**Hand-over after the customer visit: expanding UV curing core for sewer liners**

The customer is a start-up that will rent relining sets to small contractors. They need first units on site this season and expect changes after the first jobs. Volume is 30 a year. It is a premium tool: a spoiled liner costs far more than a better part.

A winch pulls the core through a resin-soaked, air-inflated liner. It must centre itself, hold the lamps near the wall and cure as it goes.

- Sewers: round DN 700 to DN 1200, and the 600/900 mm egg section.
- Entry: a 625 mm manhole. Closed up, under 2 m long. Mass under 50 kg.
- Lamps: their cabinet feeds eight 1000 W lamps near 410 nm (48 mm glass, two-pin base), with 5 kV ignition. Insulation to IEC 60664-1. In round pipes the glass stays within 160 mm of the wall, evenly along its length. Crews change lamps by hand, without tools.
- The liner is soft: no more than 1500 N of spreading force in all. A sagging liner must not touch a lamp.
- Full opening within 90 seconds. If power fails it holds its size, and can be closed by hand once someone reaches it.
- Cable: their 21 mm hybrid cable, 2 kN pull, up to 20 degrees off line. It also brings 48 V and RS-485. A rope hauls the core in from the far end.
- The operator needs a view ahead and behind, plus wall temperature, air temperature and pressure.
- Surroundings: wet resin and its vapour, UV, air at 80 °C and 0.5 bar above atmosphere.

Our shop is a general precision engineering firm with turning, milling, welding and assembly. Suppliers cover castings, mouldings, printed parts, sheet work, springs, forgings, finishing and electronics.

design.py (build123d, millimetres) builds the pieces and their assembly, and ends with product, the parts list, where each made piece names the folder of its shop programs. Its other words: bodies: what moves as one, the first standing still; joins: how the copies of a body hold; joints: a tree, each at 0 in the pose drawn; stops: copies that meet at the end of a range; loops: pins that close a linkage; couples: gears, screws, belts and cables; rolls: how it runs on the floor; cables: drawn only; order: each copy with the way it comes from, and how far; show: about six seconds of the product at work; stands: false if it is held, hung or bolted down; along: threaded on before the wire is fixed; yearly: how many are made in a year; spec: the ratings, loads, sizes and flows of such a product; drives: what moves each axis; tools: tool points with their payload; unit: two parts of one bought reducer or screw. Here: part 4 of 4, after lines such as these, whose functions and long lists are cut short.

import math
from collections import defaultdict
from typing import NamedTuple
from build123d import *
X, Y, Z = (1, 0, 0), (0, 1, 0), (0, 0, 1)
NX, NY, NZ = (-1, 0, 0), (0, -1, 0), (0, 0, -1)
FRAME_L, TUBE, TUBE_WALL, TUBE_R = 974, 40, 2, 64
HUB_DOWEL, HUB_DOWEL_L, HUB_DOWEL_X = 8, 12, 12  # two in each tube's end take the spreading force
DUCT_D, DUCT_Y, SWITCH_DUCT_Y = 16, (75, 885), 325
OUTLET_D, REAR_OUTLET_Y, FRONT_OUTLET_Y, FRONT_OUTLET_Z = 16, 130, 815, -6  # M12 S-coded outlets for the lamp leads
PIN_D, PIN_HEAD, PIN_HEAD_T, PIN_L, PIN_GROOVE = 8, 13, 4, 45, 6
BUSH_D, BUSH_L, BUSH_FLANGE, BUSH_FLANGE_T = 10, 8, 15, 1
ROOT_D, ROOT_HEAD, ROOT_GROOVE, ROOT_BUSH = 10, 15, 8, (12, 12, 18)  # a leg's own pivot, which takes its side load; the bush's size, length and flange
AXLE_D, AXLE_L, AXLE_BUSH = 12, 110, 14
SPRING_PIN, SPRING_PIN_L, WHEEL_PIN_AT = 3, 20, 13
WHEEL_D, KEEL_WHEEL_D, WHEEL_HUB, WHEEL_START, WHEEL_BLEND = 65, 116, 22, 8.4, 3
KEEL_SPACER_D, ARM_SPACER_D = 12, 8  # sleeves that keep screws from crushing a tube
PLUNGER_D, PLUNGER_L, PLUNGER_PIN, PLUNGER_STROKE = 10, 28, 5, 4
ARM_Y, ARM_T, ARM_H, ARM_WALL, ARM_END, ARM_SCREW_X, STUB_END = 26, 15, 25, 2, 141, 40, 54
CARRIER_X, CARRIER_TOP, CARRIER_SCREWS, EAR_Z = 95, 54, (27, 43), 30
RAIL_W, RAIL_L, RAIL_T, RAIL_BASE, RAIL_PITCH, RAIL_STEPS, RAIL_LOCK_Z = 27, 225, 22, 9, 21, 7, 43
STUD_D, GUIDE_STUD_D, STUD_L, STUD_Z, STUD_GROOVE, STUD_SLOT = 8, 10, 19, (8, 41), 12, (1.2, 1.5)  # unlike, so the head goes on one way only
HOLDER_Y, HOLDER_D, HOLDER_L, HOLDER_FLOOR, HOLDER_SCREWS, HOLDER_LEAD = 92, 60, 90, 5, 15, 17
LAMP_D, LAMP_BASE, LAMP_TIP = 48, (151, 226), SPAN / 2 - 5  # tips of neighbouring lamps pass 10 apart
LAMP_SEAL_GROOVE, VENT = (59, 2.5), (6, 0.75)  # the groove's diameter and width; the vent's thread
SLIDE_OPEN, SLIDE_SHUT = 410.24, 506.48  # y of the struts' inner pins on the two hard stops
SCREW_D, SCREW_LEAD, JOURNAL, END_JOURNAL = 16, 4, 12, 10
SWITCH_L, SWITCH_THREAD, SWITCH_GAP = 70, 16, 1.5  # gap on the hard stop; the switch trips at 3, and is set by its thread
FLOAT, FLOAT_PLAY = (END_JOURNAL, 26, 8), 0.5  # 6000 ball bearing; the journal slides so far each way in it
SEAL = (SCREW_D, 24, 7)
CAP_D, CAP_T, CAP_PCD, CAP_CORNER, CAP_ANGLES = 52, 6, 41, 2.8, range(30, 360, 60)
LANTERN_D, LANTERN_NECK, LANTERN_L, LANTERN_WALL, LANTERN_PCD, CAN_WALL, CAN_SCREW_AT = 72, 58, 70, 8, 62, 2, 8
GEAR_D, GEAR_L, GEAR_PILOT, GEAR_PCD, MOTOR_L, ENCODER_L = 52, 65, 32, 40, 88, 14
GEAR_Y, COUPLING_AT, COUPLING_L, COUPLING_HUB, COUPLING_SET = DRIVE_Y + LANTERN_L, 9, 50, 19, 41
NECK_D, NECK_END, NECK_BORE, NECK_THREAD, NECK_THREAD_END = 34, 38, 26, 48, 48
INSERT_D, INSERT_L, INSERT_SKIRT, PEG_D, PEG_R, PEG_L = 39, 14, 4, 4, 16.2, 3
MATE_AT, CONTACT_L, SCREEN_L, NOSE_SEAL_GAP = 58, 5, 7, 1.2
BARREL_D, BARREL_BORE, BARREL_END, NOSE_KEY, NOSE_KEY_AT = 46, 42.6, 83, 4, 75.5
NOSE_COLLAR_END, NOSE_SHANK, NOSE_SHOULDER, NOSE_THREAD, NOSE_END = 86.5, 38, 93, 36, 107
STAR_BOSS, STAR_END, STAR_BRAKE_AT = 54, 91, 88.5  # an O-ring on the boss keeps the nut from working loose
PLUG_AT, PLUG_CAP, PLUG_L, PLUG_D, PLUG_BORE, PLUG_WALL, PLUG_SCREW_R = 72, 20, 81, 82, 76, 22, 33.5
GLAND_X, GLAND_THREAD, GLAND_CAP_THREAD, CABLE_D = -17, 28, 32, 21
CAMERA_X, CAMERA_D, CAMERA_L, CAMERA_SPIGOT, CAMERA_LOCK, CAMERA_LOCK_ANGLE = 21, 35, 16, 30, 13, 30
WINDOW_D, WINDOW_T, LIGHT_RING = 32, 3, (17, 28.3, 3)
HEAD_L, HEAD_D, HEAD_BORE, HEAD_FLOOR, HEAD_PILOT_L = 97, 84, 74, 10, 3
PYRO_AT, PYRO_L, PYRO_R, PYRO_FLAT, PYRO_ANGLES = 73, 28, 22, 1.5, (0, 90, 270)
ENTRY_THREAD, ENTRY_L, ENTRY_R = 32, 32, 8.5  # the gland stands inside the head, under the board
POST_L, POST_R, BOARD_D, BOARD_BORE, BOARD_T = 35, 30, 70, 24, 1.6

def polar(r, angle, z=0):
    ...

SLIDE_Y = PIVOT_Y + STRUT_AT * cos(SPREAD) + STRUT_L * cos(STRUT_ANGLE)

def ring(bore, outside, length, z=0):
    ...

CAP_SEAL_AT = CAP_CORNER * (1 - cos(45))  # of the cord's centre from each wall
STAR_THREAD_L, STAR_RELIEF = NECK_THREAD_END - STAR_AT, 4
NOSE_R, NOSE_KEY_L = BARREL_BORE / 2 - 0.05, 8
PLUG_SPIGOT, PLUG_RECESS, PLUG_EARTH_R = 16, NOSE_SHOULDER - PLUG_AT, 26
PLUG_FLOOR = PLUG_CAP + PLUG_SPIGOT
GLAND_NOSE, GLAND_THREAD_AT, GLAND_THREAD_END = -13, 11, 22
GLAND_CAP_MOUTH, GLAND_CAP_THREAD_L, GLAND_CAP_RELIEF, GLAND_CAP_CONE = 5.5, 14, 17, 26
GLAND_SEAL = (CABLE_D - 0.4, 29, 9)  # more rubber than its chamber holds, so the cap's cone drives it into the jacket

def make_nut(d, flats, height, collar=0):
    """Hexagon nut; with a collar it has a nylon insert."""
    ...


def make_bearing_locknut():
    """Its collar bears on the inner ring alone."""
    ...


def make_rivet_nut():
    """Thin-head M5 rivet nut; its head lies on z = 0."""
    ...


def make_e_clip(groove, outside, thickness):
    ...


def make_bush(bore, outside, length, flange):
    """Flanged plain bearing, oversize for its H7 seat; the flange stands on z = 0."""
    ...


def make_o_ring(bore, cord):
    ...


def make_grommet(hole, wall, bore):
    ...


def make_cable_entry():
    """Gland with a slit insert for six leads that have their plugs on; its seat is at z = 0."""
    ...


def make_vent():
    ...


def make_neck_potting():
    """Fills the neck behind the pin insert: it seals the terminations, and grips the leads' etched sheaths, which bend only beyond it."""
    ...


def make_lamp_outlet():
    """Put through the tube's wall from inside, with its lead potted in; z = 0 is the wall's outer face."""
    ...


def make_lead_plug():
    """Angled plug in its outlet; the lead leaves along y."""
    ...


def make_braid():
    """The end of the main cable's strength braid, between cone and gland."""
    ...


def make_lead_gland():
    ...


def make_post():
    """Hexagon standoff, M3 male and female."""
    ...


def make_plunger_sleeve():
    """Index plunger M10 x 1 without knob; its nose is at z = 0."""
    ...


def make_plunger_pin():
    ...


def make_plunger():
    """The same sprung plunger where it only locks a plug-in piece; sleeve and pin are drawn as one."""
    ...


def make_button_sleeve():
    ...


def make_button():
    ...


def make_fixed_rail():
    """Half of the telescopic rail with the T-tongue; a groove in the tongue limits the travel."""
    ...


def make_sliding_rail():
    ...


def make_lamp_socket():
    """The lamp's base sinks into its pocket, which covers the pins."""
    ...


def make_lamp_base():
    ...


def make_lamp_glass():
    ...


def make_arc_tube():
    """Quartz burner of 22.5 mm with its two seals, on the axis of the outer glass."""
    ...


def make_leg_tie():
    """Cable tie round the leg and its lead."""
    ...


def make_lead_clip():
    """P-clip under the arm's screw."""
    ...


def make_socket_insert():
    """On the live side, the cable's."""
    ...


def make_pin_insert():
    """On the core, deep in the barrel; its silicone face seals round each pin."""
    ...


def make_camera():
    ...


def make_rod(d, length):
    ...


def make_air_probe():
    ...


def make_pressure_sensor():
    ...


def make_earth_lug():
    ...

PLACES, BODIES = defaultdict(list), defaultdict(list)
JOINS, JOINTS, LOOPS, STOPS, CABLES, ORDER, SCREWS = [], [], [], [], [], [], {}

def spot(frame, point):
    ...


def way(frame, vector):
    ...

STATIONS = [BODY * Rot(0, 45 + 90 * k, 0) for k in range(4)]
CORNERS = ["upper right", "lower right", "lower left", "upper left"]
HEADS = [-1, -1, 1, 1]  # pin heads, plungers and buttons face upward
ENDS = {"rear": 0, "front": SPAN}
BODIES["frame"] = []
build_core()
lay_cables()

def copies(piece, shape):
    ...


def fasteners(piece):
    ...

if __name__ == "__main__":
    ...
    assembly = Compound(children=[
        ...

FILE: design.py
        *copies("Float bearing inner", ring(END_JOURNAL, 15.1, FLOAT[2])),  # Float bearing inner
        *copies("Float bearing outer", ring(15.16, *FLOAT[1:])),  # Float bearing outer
        *copies("Lip seal", ring(*SEAL)),  # Lip seal
        *copies("Thin nut M12", make_nut(12, 18, 6)),  # Thin nut M12
        *copies("Bearing locknut", make_bearing_locknut()),  # Bearing locknut
        *copies("Lantern seal", make_o_ring(CAP_D - 2 * CAP_SEAL_AT - 2, 2)),  # Lantern seal
        *copies("Keel spacer", ring(8.4, KEEL_SPACER_D, TUBE)),  # Keel spacer
        *copies("Arm spacer", ring(5.3, ARM_SPACER_D, ARM_T - ARM_WALL)),  # Arm spacer
        *copies("Screw clip", make_e_clip(8, 16, 1)),  # Screw clip
        *copies("Motor seal", make_o_ring(LANTERN_D - 3.6, 2)),  # Motor seal
        *copies("Cable entry", make_cable_entry()),  # Cable entry
        *copies("Lamp outlet", make_lamp_outlet()),  # Lamp outlet
        *copies("Outlet nut", make_nut(OUTLET_D - 0.1, 19, 3)),  # Outlet nut
        *copies("Lead plug", make_lead_plug()),  # Lead plug
        *copies("Standoff", make_post()),  # Standoff
        *copies("Limit switch", make_rod(8, SWITCH_L)),  # Limit switch
        *copies("Switch nut", make_nut(8, 13, 4)),  # Switch nut
        *copies("Earth lug", make_earth_lug()),  # Earth lug
        *copies("Rivet nut", make_rivet_nut()),  # Rivet nut
        *copies("Duct grommet", make_grommet(DUCT_D, TUBE_WALL, 13.5)),  # Duct grommet
        *copies("Air probe", make_air_probe()),  # Air probe
        *copies("Pressure sensor", make_pressure_sensor()),  # Pressure sensor
        *copies("Infrared sensor", make_rod(12, PYRO_L)),  # Infrared sensor
        *copies("Pivot bush", make_bush(PIN_D, BUSH_D, BUSH_L, BUSH_FLANGE)),  # Pivot bush
        *copies("Root bush", make_bush(ROOT_D, *ROOT_BUSH)),  # Root bush
        *copies("Axle bush", make_bush(AXLE_D, AXLE_BUSH, 6, 17)),  # Axle bush
        *copies("Pin clip", make_e_clip(PIN_GROOVE, 12, 0.7)),  # Pin clip
        *copies("Root clip", make_e_clip(ROOT_GROOVE, 16, 1)),  # Root clip
        *copies("Spigot dowel", make_rod(4, 24)),  # Spigot dowel
        *copies("Ball dowel", make_rod(4, 16)),  # Ball dowel
        *copies("Hub dowel", make_rod(HUB_DOWEL, HUB_DOWEL_L)),  # Hub dowel
        *copies("Nose key", make_rod(NOSE_KEY, NOSE_KEY_L)),  # Nose key
        *copies("Spring pin", make_rod(SPRING_PIN, SPRING_PIN_L)),  # Spring pin
        *copies("Button sleeve", make_button_sleeve()),  # Button sleeve
        *copies("Button", make_button()),  # Button
        *copies("Plunger", make_plunger()),  # Plunger
        *copies("Plunger sleeve", make_plunger_sleeve()),  # Plunger sleeve
        *copies("Plunger pin", make_plunger_pin()),  # Plunger pin
        *copies("Fixed rail", make_fixed_rail()),  # Fixed rail
        *copies("Sliding rail", make_sliding_rail()),  # Sliding rail
        *copies("Lamp socket", make_lamp_socket()),  # Lamp socket
        *copies("Lamp base", make_lamp_base()),  # Lamp base
        *copies("Lamp glass", make_lamp_glass()),  # Lamp glass
        *copies("Arc tube", make_arc_tube()),  # Arc tube
        *copies("Lead gland", make_lead_gland()),  # Lead gland
        *copies("Holder vent", make_vent()),  # Holder vent
        *copies("Lead clip", make_lead_clip()),  # Lead clip
        *copies("Cable tie", make_leg_tie()),  # Cable tie
        *copies("Seal washer", ring(5.2, 7.2, 1)),  # Seal washer
        *copies("Seal lip", ring(3.9, 5.2, 1.2, -0.1)),  # Seal lip
        *copies("Nose bush", ring(NECK_BORE - 2, NECK_BORE - 0.1, NOSE_END + 1 - MATE_AT - INSERT_L - INSERT_SKIRT)),  # Nose bush
        *copies("Nose seal", make_o_ring(INSERT_D, 1.5)),  # Nose seal
        *copies("Nut brake", make_o_ring(STAR_BOSS - 2.7, 1.5)),  # Nut brake
        *copies("Head seal", make_o_ring(HEAD_BORE - 2.7, 1.5)),  # Head seal
        *copies("Plug seal", make_o_ring(PLUG_BORE - 2.7, 1.5)),  # Plug seal
        *copies("Camera seal", make_o_ring(CAMERA_SPIGOT - 2.6, 1.5)),  # Camera seal
        *copies("Cable seal", ring(*GLAND_SEAL)),  # Cable seal
        *copies("Strength braid", make_braid()),  # Strength braid
        *copies("Socket insert", make_socket_insert()),  # Socket insert
        *copies("Pin insert", make_pin_insert()),  # Pin insert
        *copies("Neck potting", make_neck_potting()),  # Neck potting
        *copies("Camera", make_camera()),  # Camera
        *copies("Camera window", ring(0, WINDOW_D, WINDOW_T)),  # Camera window
        *copies("Lock nut M5", make_nut(5, 8, 4.4, 1.5)),  # Lock nut M5
        *copies("Lock nut M6", make_nut(6, 10, 5.2, 1.8)),  # Lock nut M6
        *copies("Lock nut M8", make_nut(8, 13, 6.8, 2.4)),  # Lock nut M8
        *fasteners("Button screw M3x6"),  # Button screw M3x6
        *fasteners("Button screw M4x6"),  # Button screw M4x6
        *fasteners("Button screw M4x8"),  # Button screw M4x8
        *fasteners("Button screw M4x10"),  # Button screw M4x10
        *fasteners("Button screw M4x12"),  # Button screw M4x12
        *fasteners("Button screw M5x12"),  # Button screw M5x12
        *fasteners("Button screw M5x25"),  # Button screw M5x25
        *fasteners("Button screw M6x12"),  # Button screw M6x12
        *fasteners("Cap screw M4x8"),  # Cap screw M4x8
        *fasteners("Cap screw M4x10"),  # Cap screw M4x10
        *fasteners("Cap screw M4x12"),  # Cap screw M4x12
        *fasteners("Cap screw M4x16"),  # Cap screw M4x16
        *fasteners("Cap screw M4x20"),  # Cap screw M4x20
        *fasteners("Cap screw M4x30"),  # Cap screw M4x30
        *fasteners("Cap screw M4x70"),  # Cap screw M4x70
        *fasteners("Cap screw M5x16"),  # Cap screw M5x16
        *fasteners("Cap screw M5x40"),  # Cap screw M5x40
        *fasteners("Cap screw M5x50"),  # Cap screw M5x50
        *fasteners("Cap screw M5x120"),  # Cap screw M5x120
        *fasteners("Cap screw M6x12"),  # Cap screw M6x12
        *fasteners("Cap screw M6x16"),  # Cap screw M6x16
        *fasteners("Cap screw M6x25"),  # Cap screw M6x25
        *fasteners("Cap screw M6x35"),  # Cap screw M6x35
        *fasteners("Cap screw M6x65"),  # Cap screw M6x65
        *fasteners("Cap screw M8x65"),  # Cap screw M8x65
        *fasteners("Set screw M3x4"),  # Set screw M3x4
        *fasteners("Set screw M4x4"),  # Set screw M4x4
        *fasteners("Set screw M4x5"),  # Set screw M4x5
        *fasteners("Set screw M4x8"),  # Set screw M4x8
        *fasteners("Set screw M4x10"),  # Set screw M4x10
        *fasteners("Set screw M4x16"),  # Set screw M4x16
    ])


ALU, PROFILE, SHEET = "aluminium 6061-T6", "aluminium 6063-T6", "aluminium 5052-H32"
STAINLESS, FREE_STAINLESS = "stainless steel 304", "stainless steel 303"
TEMPERED = "stainless steel 420"  # bar bought quenched and tempered, yield 600 MPa
MILL_STEEL = "#7d7770 brushed stainless steel"
BRIGHT, STEEL, WHITE, MATT, DARK = "aluminium", "stainless steel", "#e6e4e0 plastic", "#8f8d86 anodised aluminium", "#2b2522 anodised aluminium"


def made(material, finish, *names, **more):
    return {name: {"folder": name.lower().replace(" ", "_"), "material": material, "finish": finish, **more} for name in names}


def bought(what, material, finish, grams, *threads, **more):
    return {"bought": what, "material": material, "finish": finish, "grams": grams, **({"threads": list(threads)} if threads else {}), **more}


def standard(what, finish=STEEL):
    return {"bought": what, "finish": finish}


def thread(male, d, pitch, start, end):
    """Numbers for start and end stand for places on the piece's z axis."""
    start, end = ([0, 0, v] if isinstance(v, (int, float)) else list(v) for v in (start, end))
    return {"male": male, "d": d, "pitch": pitch, "from": start, "to": end}


MOTOR = "DC gear motor 24 V 60 W 3.1 A, planetary 115:1, 26 rpm, 15.4 N m, with magnetic encoder"
HAND_GEARBOX = "mitre gearbox 1:1, 10 N m, sealed and greased, with 8 mm hexagon sockets"
SCREW_SET = "lead screw Tr16x4, whirled from tempered stainless, with seal land, machined ends and bronze flange nut"
THRUST_BEARING = "angular-contact ball bearing 7201 BE-2RZ, 12 x 32 x 10"
RAIL = "dry-running telescopic rail 27 x 22 x 225, hard-anodised, with locking holes"
LAMP = "gallium-doped UV lamp 1000 W, 410 nm, quartz jacket, plug-in ceramic base"
OUTLET = "M12 S-coded panel socket with toothed nut and potted-in lead, 2 + PE, 630 V 12 A, 6 kV impulse, IP68 at both ends, PE bonded to its shell"
INSERT = "insert 39, sixteen contacts 13 A for 5 kV impulse, six signal contacts in a leading earth sleeve with crimp terminals"
BONDED_SEAL = "bonded seal M4, 7.2 x 1, stainless with FKM lip"
INDEX_PLUNGER, SNAP_BUTTON = "index plunger M10x1, pin 5, sprung, without knob", "press-in spring plunger 14 x 18, knurled, sprung"
RATED, PEAK = 8400, 11200  # the screw's thrust
PULL = 300  # along the pipe, whose wall turns the wheels
WHEEL_TURNS = {f"{corner} {end} wheels": -side * round(math.degrees(2 * PULL / WHEEL_D)) for corner, side in zip(CORNERS, HEADS) for end in ENDS}
PLUNGER_THREAD = thread(True, PLUNGER_D, 1, 0, PLUNGER_L)

product = {
    "name": "Expanding UV curing core for sewer liners",
    "yearly": 30,
    "pieces": {
        **made(PROFILE, BRIGHT, "Frame tube", "Bottom tube", "Sensor tube", "Coupler tube", "Lamp arm", "Screw cover"),
        **made(SHEET, BRIGHT, "Side shield", "Top shield", "Bottom shield", "Guide plate", "Keel cheek"),
        **made(ALU, BRIGHT, "Hub", "Leg bracket", "Drive bulkhead", "End bulkhead", "Bearing cap", "Lantern", "Motor tube", "Motor cap", "Crosshead", "Carriage sleeve", "Leg", "Front leg", "Strut",
               "Rear fork", "Front fork", "Foot", "Keel arm", "Carrier", "Lamp bracket", "Lamp clamp", "Lamp holder", "Ball seat", "Ball ring", "Camera housing",
               "Switch block", "Screw hood", "Keel foot", "Head cap"),
        **made(ALU, BRIGHT, "Sensor head", threads=[thread(False, ENTRY_THREAD, 1.5, -HEAD_PILOT_L, HEAD_FLOOR)]),
        **made("aluminium 7075-T6", BRIGHT, "Spigot", "Axle"),
        **made(FREE_STAINLESS, MILL_STEEL, "Ball neck", threads=[thread(True, NECK_THREAD, 1.5, NECK_END, NECK_THREAD_END)]),
        **made(ALU, MATT, "Star nut", threads=[thread(False, NECK_THREAD, 1.5, 0, STAR_THREAD_L)]),
        **made(ALU, MATT, "Plug nose", threads=[thread(True, NOSE_THREAD, 1.5, NOSE_SHOULDER + 3, NOSE_END)]),
        **made(ALU, MATT, "Plug cap", threads=[thread(False, NOSE_THREAD, 1.5, PLUG_RECESS, PLUG_FLOOR)]),
        **made(ALU, MATT, "Plug housing", threads=[thread(False, GLAND_THREAD, 1.5, (GLAND_X, 0, PLUG_L), (GLAND_X, 0, PLUG_L - PLUG_WALL))]),
        **made(STAINLESS, STEEL, "Eye lug", "Anchor plate"),
        **made("stainless spring steel 301", STEEL, "Guard hoop", "Lamp stay"),
        **made(STAINLESS, MILL_STEEL, "Extension tube", "Keel tube", "Collar", "Keel spigot"),
        **made(FREE_STAINLESS, STEEL, "Axle head"),
        **made(TEMPERED, STEEL, "Pivot pin", "Root pin"),
        **made(TEMPERED, STEEL, "Lamp stud", "Guide stud", threads=[thread(True, 5, 0.8, -1.6, -6.5)]),
        **made(FREE_STAINLESS, STEEL, "Gland body", threads=[thread(True, GLAND_THREAD, 1.5, -3, GLAND_NOSE), thread(True, GLAND_CAP_THREAD, 1.5, GLAND_THREAD_AT, GLAND_THREAD_END)]),
        **made(FREE_STAINLESS, "polished stainless steel", "Gland cap", threads=[thread(False, GLAND_CAP_THREAD, 1.5, GLAND_CAP_MOUTH, GLAND_CAP_THREAD_L)]),
        **made("PA6", WHITE, "Wheel", "Keel wheel", "Guide shoe"),  # cast, heat-stabilised
        **made("PA6-GF30", "black plastic", "Anchor cone"),
        **made("acrylic", "white plastic", "Light ring"),
        **made("silicone", "black rubber", "Lamp seal"),
        **made("FR4", "green", "Control board", "LED board"),
        "Gearmotor": bought(MOTOR, "steel", "black paint", 1450, *[thread(False, 5, 0.8, polar(GEAR_PCD / 2, 45 + 90 * k), polar(GEAR_PCD / 2, 45 + 90 * k, -11)) for k in range(4)]),
        "Gearmotor shaft": bought(MOTOR, "steel", "steel", 45),
        "Coupling": bought("jaw coupling size 14, long steel hubs, bores 12 and 10 with keyways, 64 Shore D spider, 16 N m, 32 at most", "steel", "steel", 190, thread(False, 4, 0.7, (-15, 0, COUPLING_SET), (-5, 0, COUPLING_SET))),
        "Lead screw": bought(SCREW_SET, TEMPERED, STEEL, 510, thread(True, JOURNAL, 1, -9, 0)),
        "Screw key": bought("parallel key DIN 6885 B, 3 x 3 x 18", "steel", "steel", 1.3),
        "Lead nut": bought(SCREW_SET, "bronze", "bronze", 250),
        "Hand gearbox": bought(HAND_GEARBOX, "aluminium", BRIGHT, 105),
        "Hand gearbox output": bought(HAND_GEARBOX, "steel", "steel", 10),
        "Hand gearbox input": bought(HAND_GEARBOX, "steel", "steel", 10),
        "Cover wiper": bought("oiled felt ring 24 x 26.4 x 5", "felt", "#d8d2c0 plastic", 0.2),
        "Thrust bearing inner": bought(THRUST_BEARING, "steel", "steel", 12),
        "Thrust bearing outer": bought(THRUST_BEARING, "steel", "steel", 25),
        "Float bearing inner": standard("BEARING 6000"),  # stainless, with two seals
        "Float bearing outer": standard("BEARING 6000"),
        "Lip seal": bought("shaft lip seal 16 x 24 x 7 FKM", "rubber FKM", "black rubber", 4),
        "Thin nut M12": standard("ISO4035 M12x1"),
        "Bearing locknut": bought("bearing locknut RN12, M12x1, with brass-tipped set screw", "steel", "blackened steel", 12, thread(False, JOURNAL, 1, 0, 8)),
        "Keel spacer": bought("spacer sleeve 12 x 8.4 x 40", "aluminium", BRIGHT, 6),
        "Arm spacer": bought("spacer sleeve 8 x 5.3 x 13", "aluminium", BRIGHT, 1),
        "Screw clip": standard("DIN6799 8"),
        "Pin clip": standard("DIN6799 6"),
        "Root clip": standard("DIN6799 8"),
        "Spigot dowel": bought("grooved pin ISO 8740, 4 x 24", FREE_STAINLESS, STEEL, 2.3),
        "Ball dowel": bought("grooved pin ISO 8740, 4 x 16", FREE_STAINLESS, STEEL, 1.6),
        "Switch nut": standard("ISO4035 M8x1"),
        "Hub dowel": bought("grooved pin ISO 8740, 8 x 12", FREE_STAINLESS, STEEL, 4.7),
        "Nose key": bought("grooved pin ISO 8740, 4 x 8", FREE_STAINLESS, STEEL, 0.8),
        "Spring pin": bought("coiled spring pin ISO 8750, 3 x 20", STAINLESS, STEEL, 0.8),
        "Cable entry": bought("cable gland M32x1.5, 32 high, IP68, with slit FKM insert for six leads", "brass", "nickel", 105, thread(True, ENTRY_THREAD, 1.5, 0, -HEAD_PILOT_L - HEAD_FLOOR)),
        "Lamp outlet": bought(OUTLET, "brass", "nickel", 22, thread(True, OUTLET_D, 1.5, 0, 13), thread(False, 12, 1, 13, 4)),
        "Outlet nut": bought(OUTLET, "brass", "nickel", 3, thread(False, OUTLET_D, 1.5, 0, 3)),
        "Lead plug": bought("angled M12 S-coded plug, 2 + PE and screen, 630 V 12 A, 6 kV impulse, IP68", "zinc", "nickel", 28, thread(True, 12, 1, 4.5, 13)),
        **{f"Lock nut M{d}": standard(f"ISO7040 M{d}") for d in (5, 6, 8)},
        **{name: standard(f"{kind} M{d}x{length}") for name, (kind, d, length) in SCREWS.items()},
        "Motor seal": bought("O-ring 68 x 2 FKM", "rubber FKM", "black rubber", 1),
        "Lantern seal": bought("O-ring 48 x 2 FKM", "rubber FKM", "black rubber", 1),
        "Seal washer": bought(BONDED_SEAL, STAINLESS, STEEL, 0.15),
        "Seal lip": bought(BONDED_SEAL, "rubber FKM", "black rubber", 0.05),
        "Nose bush": bought("insulating sleeve 26 x 24 x 32", "silicone", "black rubber", 2.9),
        "Nose seal": bought("O-ring 39 x 1.5 FKM", "rubber FKM", "black rubber", 0.4),
        "Nut brake": bought("O-ring 51 x 1.5 FKM", "rubber FKM", "black rubber", 0.5),
        "Head seal": bought("O-ring 71 x 1.5 FKM", "rubber FKM", "black rubber", 0.8),
        "Plug seal": bought("O-ring 73 x 1.5 FKM", "rubber FKM", "black rubber", 0.8),
        "Camera seal": bought("O-ring 27 x 1.5 FKM", "rubber FKM", "black rubber", 0.3),
        "Cable seal": bought("gland sealing ring 20.6 x 29 x 9 FKM", "rubber FKM", "black rubber", 5),
        "Strength braid": bought("hybrid towing cable 21 mm: the end of its strength braid", "PET", "#c9b45a plastic", 0.6),
        "Rivet nut": bought("knurled thin-head rivet nut M5 for a 7 hole", STAINLESS, STEEL, 1.5, thread(False, 5, 0.8, -4, -11)),
        "Duct grommet": bought("silicone grommet for a 16 hole", "silicone", "black rubber", 1),
        "Lead gland": bought("cable gland M8x1 for 3 to 5 mm, FKM insert", "brass", "nickel", 6, thread(True, 8, 1, 0, -HOLDER_FLOOR)),
        "Holder vent": bought("pressure-equalising vent M6x0.75 with PTFE membrane and FKM seal, IP68, 150 C", STAINLESS, STEEL, 2.5, thread(True, *VENT, 0, -HOLDER_FLOOR)),
        "Standoff": bought("hexagon standoff M3 x 35, male and female", "brass", "brass", 7, thread(True, 3, 0.5, 0, -6), thread(False, 3, 0.5, POST_L, POST_L - 7)),
        "Limit switch": bought("inductive limit switch M8x1 x 70, contactless, 24 V, NPN open collector, 3 mm on all metals", STAINLESS, STEEL, 18, thread(True, 8, 1, 0, SWITCH_L)),
        "Air probe": bought("PT1000 air probe M8x1", STAINLESS, STEEL, 10, thread(True, 8, 1, 0, -10)),
        "Pressure sensor": bought("absolute pressure sensor 0 to 2.5 bar, 5 V, M8x1", STAINLESS, STEEL, 10, thread(True, 8, 1, 0, -7.5)),
        "Infrared sensor": bought("infrared temperature sensor M12x1, 24 V, 0 to 5 V for 0 to 350 C", STAINLESS, STEEL, 18, thread(True, 12, 1, 0, PYRO_L)),
        "Earth lug": bought("ring terminal M4 for 2.5 mm2, with toothed eye", "copper", "tin", 1),
        "Pivot bush": bought("flanged dry plain bearing 8 x 10 x 9, heat-resistant polymer", "PEEK", "black plastic", 0.5),
        "Root bush": bought("flanged dry plain bearing 10 x 12 x 13, heat-resistant polymer", "PEEK", "black plastic", 0.8),
        "Axle bush": bought("flanged dry plain bearing 12 x 14 x 7, heat-resistant polymer", "PEEK", "black plastic", 0.5),
        "Button sleeve": bought(SNAP_BUTTON, STAINLESS, STEEL, 7),
        "Button": bought(SNAP_BUTTON, STAINLESS, STEEL, 4),
        "Plunger": bought("locking index plunger M10x1, pin 5, without knob", STAINLESS, STEEL, 16, PLUNGER_THREAD),
        "Plunger sleeve": bought(INDEX_PLUNGER, STAINLESS, STEEL, 10, PLUNGER_THREAD),
        "Plunger pin": bought(INDEX_PLUNGER, STAINLESS, STEEL, 6),
        "Fixed rail": bought(RAIL, "aluminium", DARK, 90, *[thread(False, 5, 0.8, (0, 0, z), (0, 11.5, z)) for z in (0, *CARRIER_SCREWS)]),
        "Sliding rail": bought(RAIL, "aluminium", DARK, 90, *[thread(False, 5, 0.8, (0, RAIL_T, z), (0, RAIL_T - 7.6, z)) for z in STUD_Z]),
        "Lamp socket": bought("ceramic two-pin lamp socket, 5 kV ignition, 16 A, with earth terminal on its steel foot", "ceramic", "#202020 plastic", 125,
                              *[thread(False, 4, 0.7, (0, s * HOLDER_SCREWS, HOLDER_Y + HOLDER_FLOOR), (0, s * HOLDER_SCREWS, HOLDER_Y + HOLDER_FLOOR + 8)) for s in (-1, 1)]),
        "Lamp base": bought(LAMP, "ceramic", "#8c8672 plastic", 60),
        "Lamp glass": bought(LAMP, "glass", "clear", 85),  # quartz, as is the arc tube
        "Arc tube": bought(LAMP, "glass", "#f2f3f6 plastic", 25),
        "Lead clip": bought("cable P-clip for 5 mm, silicone-lined", STAINLESS, "black rubber", 2),
        "Cable tie": bought("cable tie 3.6 mm, heat-stabilised nylon", "PA6", "black plastic", 0.6, flexible=True),
        "Socket insert": bought(f"socket {INSERT}", "PEEK", "black plastic", 38),
        "Pin insert": bought(f"pin {INSERT}, with silicone face seal", "PEEK", "black plastic", 38),
        "Neck potting": bought("two-part epoxy potting compound, 180 C", "epoxy", "black plastic", 11),
        "Camera": bought("colour camera module 14 x 29, 24 V 1 W", "aluminium", "#505050 paint", 10),
        "Camera window": bought("borosilicate window 32 x 3", "glass", "clear", 5.5),
    },
    "bodies": BODIES,
    "joins": JOINS,  # screws and plungers that have no lock nut get medium thread locker
    "joints": JOINTS,
    "stops": STOPS,
    "loops": LOOPS,
    "couples": [{"follows": "screw", "drive": "spread", "ratio": 360 / SCREW_LEAD, "between": ["Lead screw-1", "Lead nut-1"], "unit": True},
                {"follows": "hand drive", "drive": "screw", "ratio": 1, "between": ["Hand gearbox input-1", "Hand gearbox output-1"], "unit": True}],
    # 15.4 N m at 35 % on a lead of 4 give 8.4 kN, and the controller's limit of 4.1 A gives 11.2 kN. The screw's thrust is 8.1 times the
    # wheels' radial force when folded, 5.8 times at 24 degrees and 4.4 at 32. With all friction, lifting the folded core in a round pipe
    # takes 5.6 kN, and lifting its nose in a 600/900 egg 7.4 kN. The controller stops the legs at the diameter set at the cabinet, 10 under
    # the liner's bore, or sooner when the measured current, for the encoder's position, means 1200 N on all wheels: 10.7 kN when folded.
    # It folds no further than the steps of lamp rails and feet, also set there, keep guards and plungers inside the wheels.
    # The screw locks itself; without power, 24 turns of a long 8 mm hexagon key, through the bottom shield, fold the legs with 6 N m at most.
    "drives": [{"joint": "spread", "by": ["Gearmotor-1", "Gearmotor shaft-1"], "rated": RATED, "peak": PEAK, "speed": 1.74}],
    "tools": [{"on": f"Lamp holder-{n + 1}", "at": spot(frame, (0, 0, (LAMP_BASE[1] + LAMP_TIP) / 2 - HOLDER_Y)), "payload_kg": 0.2} for n, frame in enumerate(PLACES["Lamp holder"])],  # one lamp each
    "rolls": {"along": list(Y), "wheels": [["keel wheels", "Keel wheel-1", "Keel wheel-2"]]},
    # Supply, all from the surface cabinet through the main cable and the contact inserts; its emergency stop cuts every rail and the winch.
    #   Lamp rails: eight fused ballasts with igniters behind a residual-current breaker, 130 V 8 A each, live only while the control board
    #   answers on the bus. A fixed lead runs to each outlet, and a plug-in lead on to each socket. Both are 4.5 across: two cores of 0.6 mm2
    #   in 0.38 of PTFE (type EE, 1000 V, 200 C, tested at 5 kV), a braid of 0.8 mm2 that is screen and earth, and an FEP sheath.
    #   48 V 3 A, on 2 x 2.5 mm2: to J1 and fuse F1 of the control board, with RS-485 and video. Its converter U5 holds 24 V, up to 5 A, from
    #   a feed of 28 V on; at the motor's current limit the board takes 2.75 A, and 200 m of cable leave it 40.3 V.
    #   24 V 0.5 A, fused in the cabinet: from the main cable straight to the rear camera and its LED board.
    #   24 V 0.3 A, from U5 through fuse F2: limit switches on J3 and J4, front camera on J7, its LED board on J8, infrared sensors on J9 to J11.
    #   5 V 0.5 A: converter U2, for the controller, the bus driver, the encoder, the air probe on J5 and the pressure sensor on J6.
    #   Gearmotor and encoder: 24 V from U5, bridge U1 (with current limit and current output) and J2. There is no brake and no fan.
    #   Only sockets with one pin-out take the same plug: J1 is an 8-way Micro-Fit and J2 a 6-way; the 24 V leads have JST GH, the 5 V sensors Pico-Clasp.
    #   Earth is wired all the way: from the cable's core to the plug's screw, from a second terminal there to the inserts' earth sleeve, and
    #   from that to the rear hub's screw and to the braid of each fixed lead, which runs on through outlet and plug-in lead to the lamp socket.
    #   A chafed lead trips the breaker before a leg is live. Hubs and tubes are bonded by bare pads at their screws.
    "cables": CABLES,
    "order": ORDER,
    "show": [{"move": {"spread": round(SLIDE_Y - SLIDE_SHUT, 2)}, "seconds": 1.2}, {"move": {"spread": round(SLIDE_Y - SLIDE_OPEN, 2)}, "seconds": 2},
             {"light": True, "seconds": 0.5}, {"move": {"roll": -PULL, "plug.tilt": 10, **WHEEL_TURNS}, "seconds": 1.5}, {"move": {"spread": 0, "plug.tilt": 0}, "seconds": 1}],
    "stands": False,  # the pipe's wall holds it level; on a floor it leans forward onto keel and lower front wheels
    "spec": {"grams": 38000,
             "volts": 48,
             "work": [{"drive": "spread", "by": "motor", "out": "upper right rear leg", "travel": 43, "newtons": 360000, "rated": RATED},  # lifting the core on its lower wheels
                      {"drive": "spread", "by": "motor", "out": "upper right rear leg", "travel": 43, "newtons": 710000, "rated": PEAK}],  # 150 N on each leg, for the moment of the stop
             "loads": [{"on": "Axle-1", "newtons": 150, "way": way(STATIONS[0], NZ)},  # the pipe's wall on one leg
                       {"on": "Axle-4", "newtons": 340, "way": way(STATIONS[1], X)},  # the flank of an egg-shaped pipe on a lower front leg
                       {"on": "Gland body-1", "newtons": 2000, "way": list(NY)},  # the cable's pull
                       {"on": "Eye lug-1", "newtons": 400, "way": list(NY)},  # lowered on a rope
                       {"on": "Eye lug-2", "newtons": 1000, "way": list(Y)},  # hauled in on a bridle, with the cable behind
                       {"on": "Axle-9", "newtons": 400, "way": list(Y)}]},  # the keel's wheels climb a fold
}
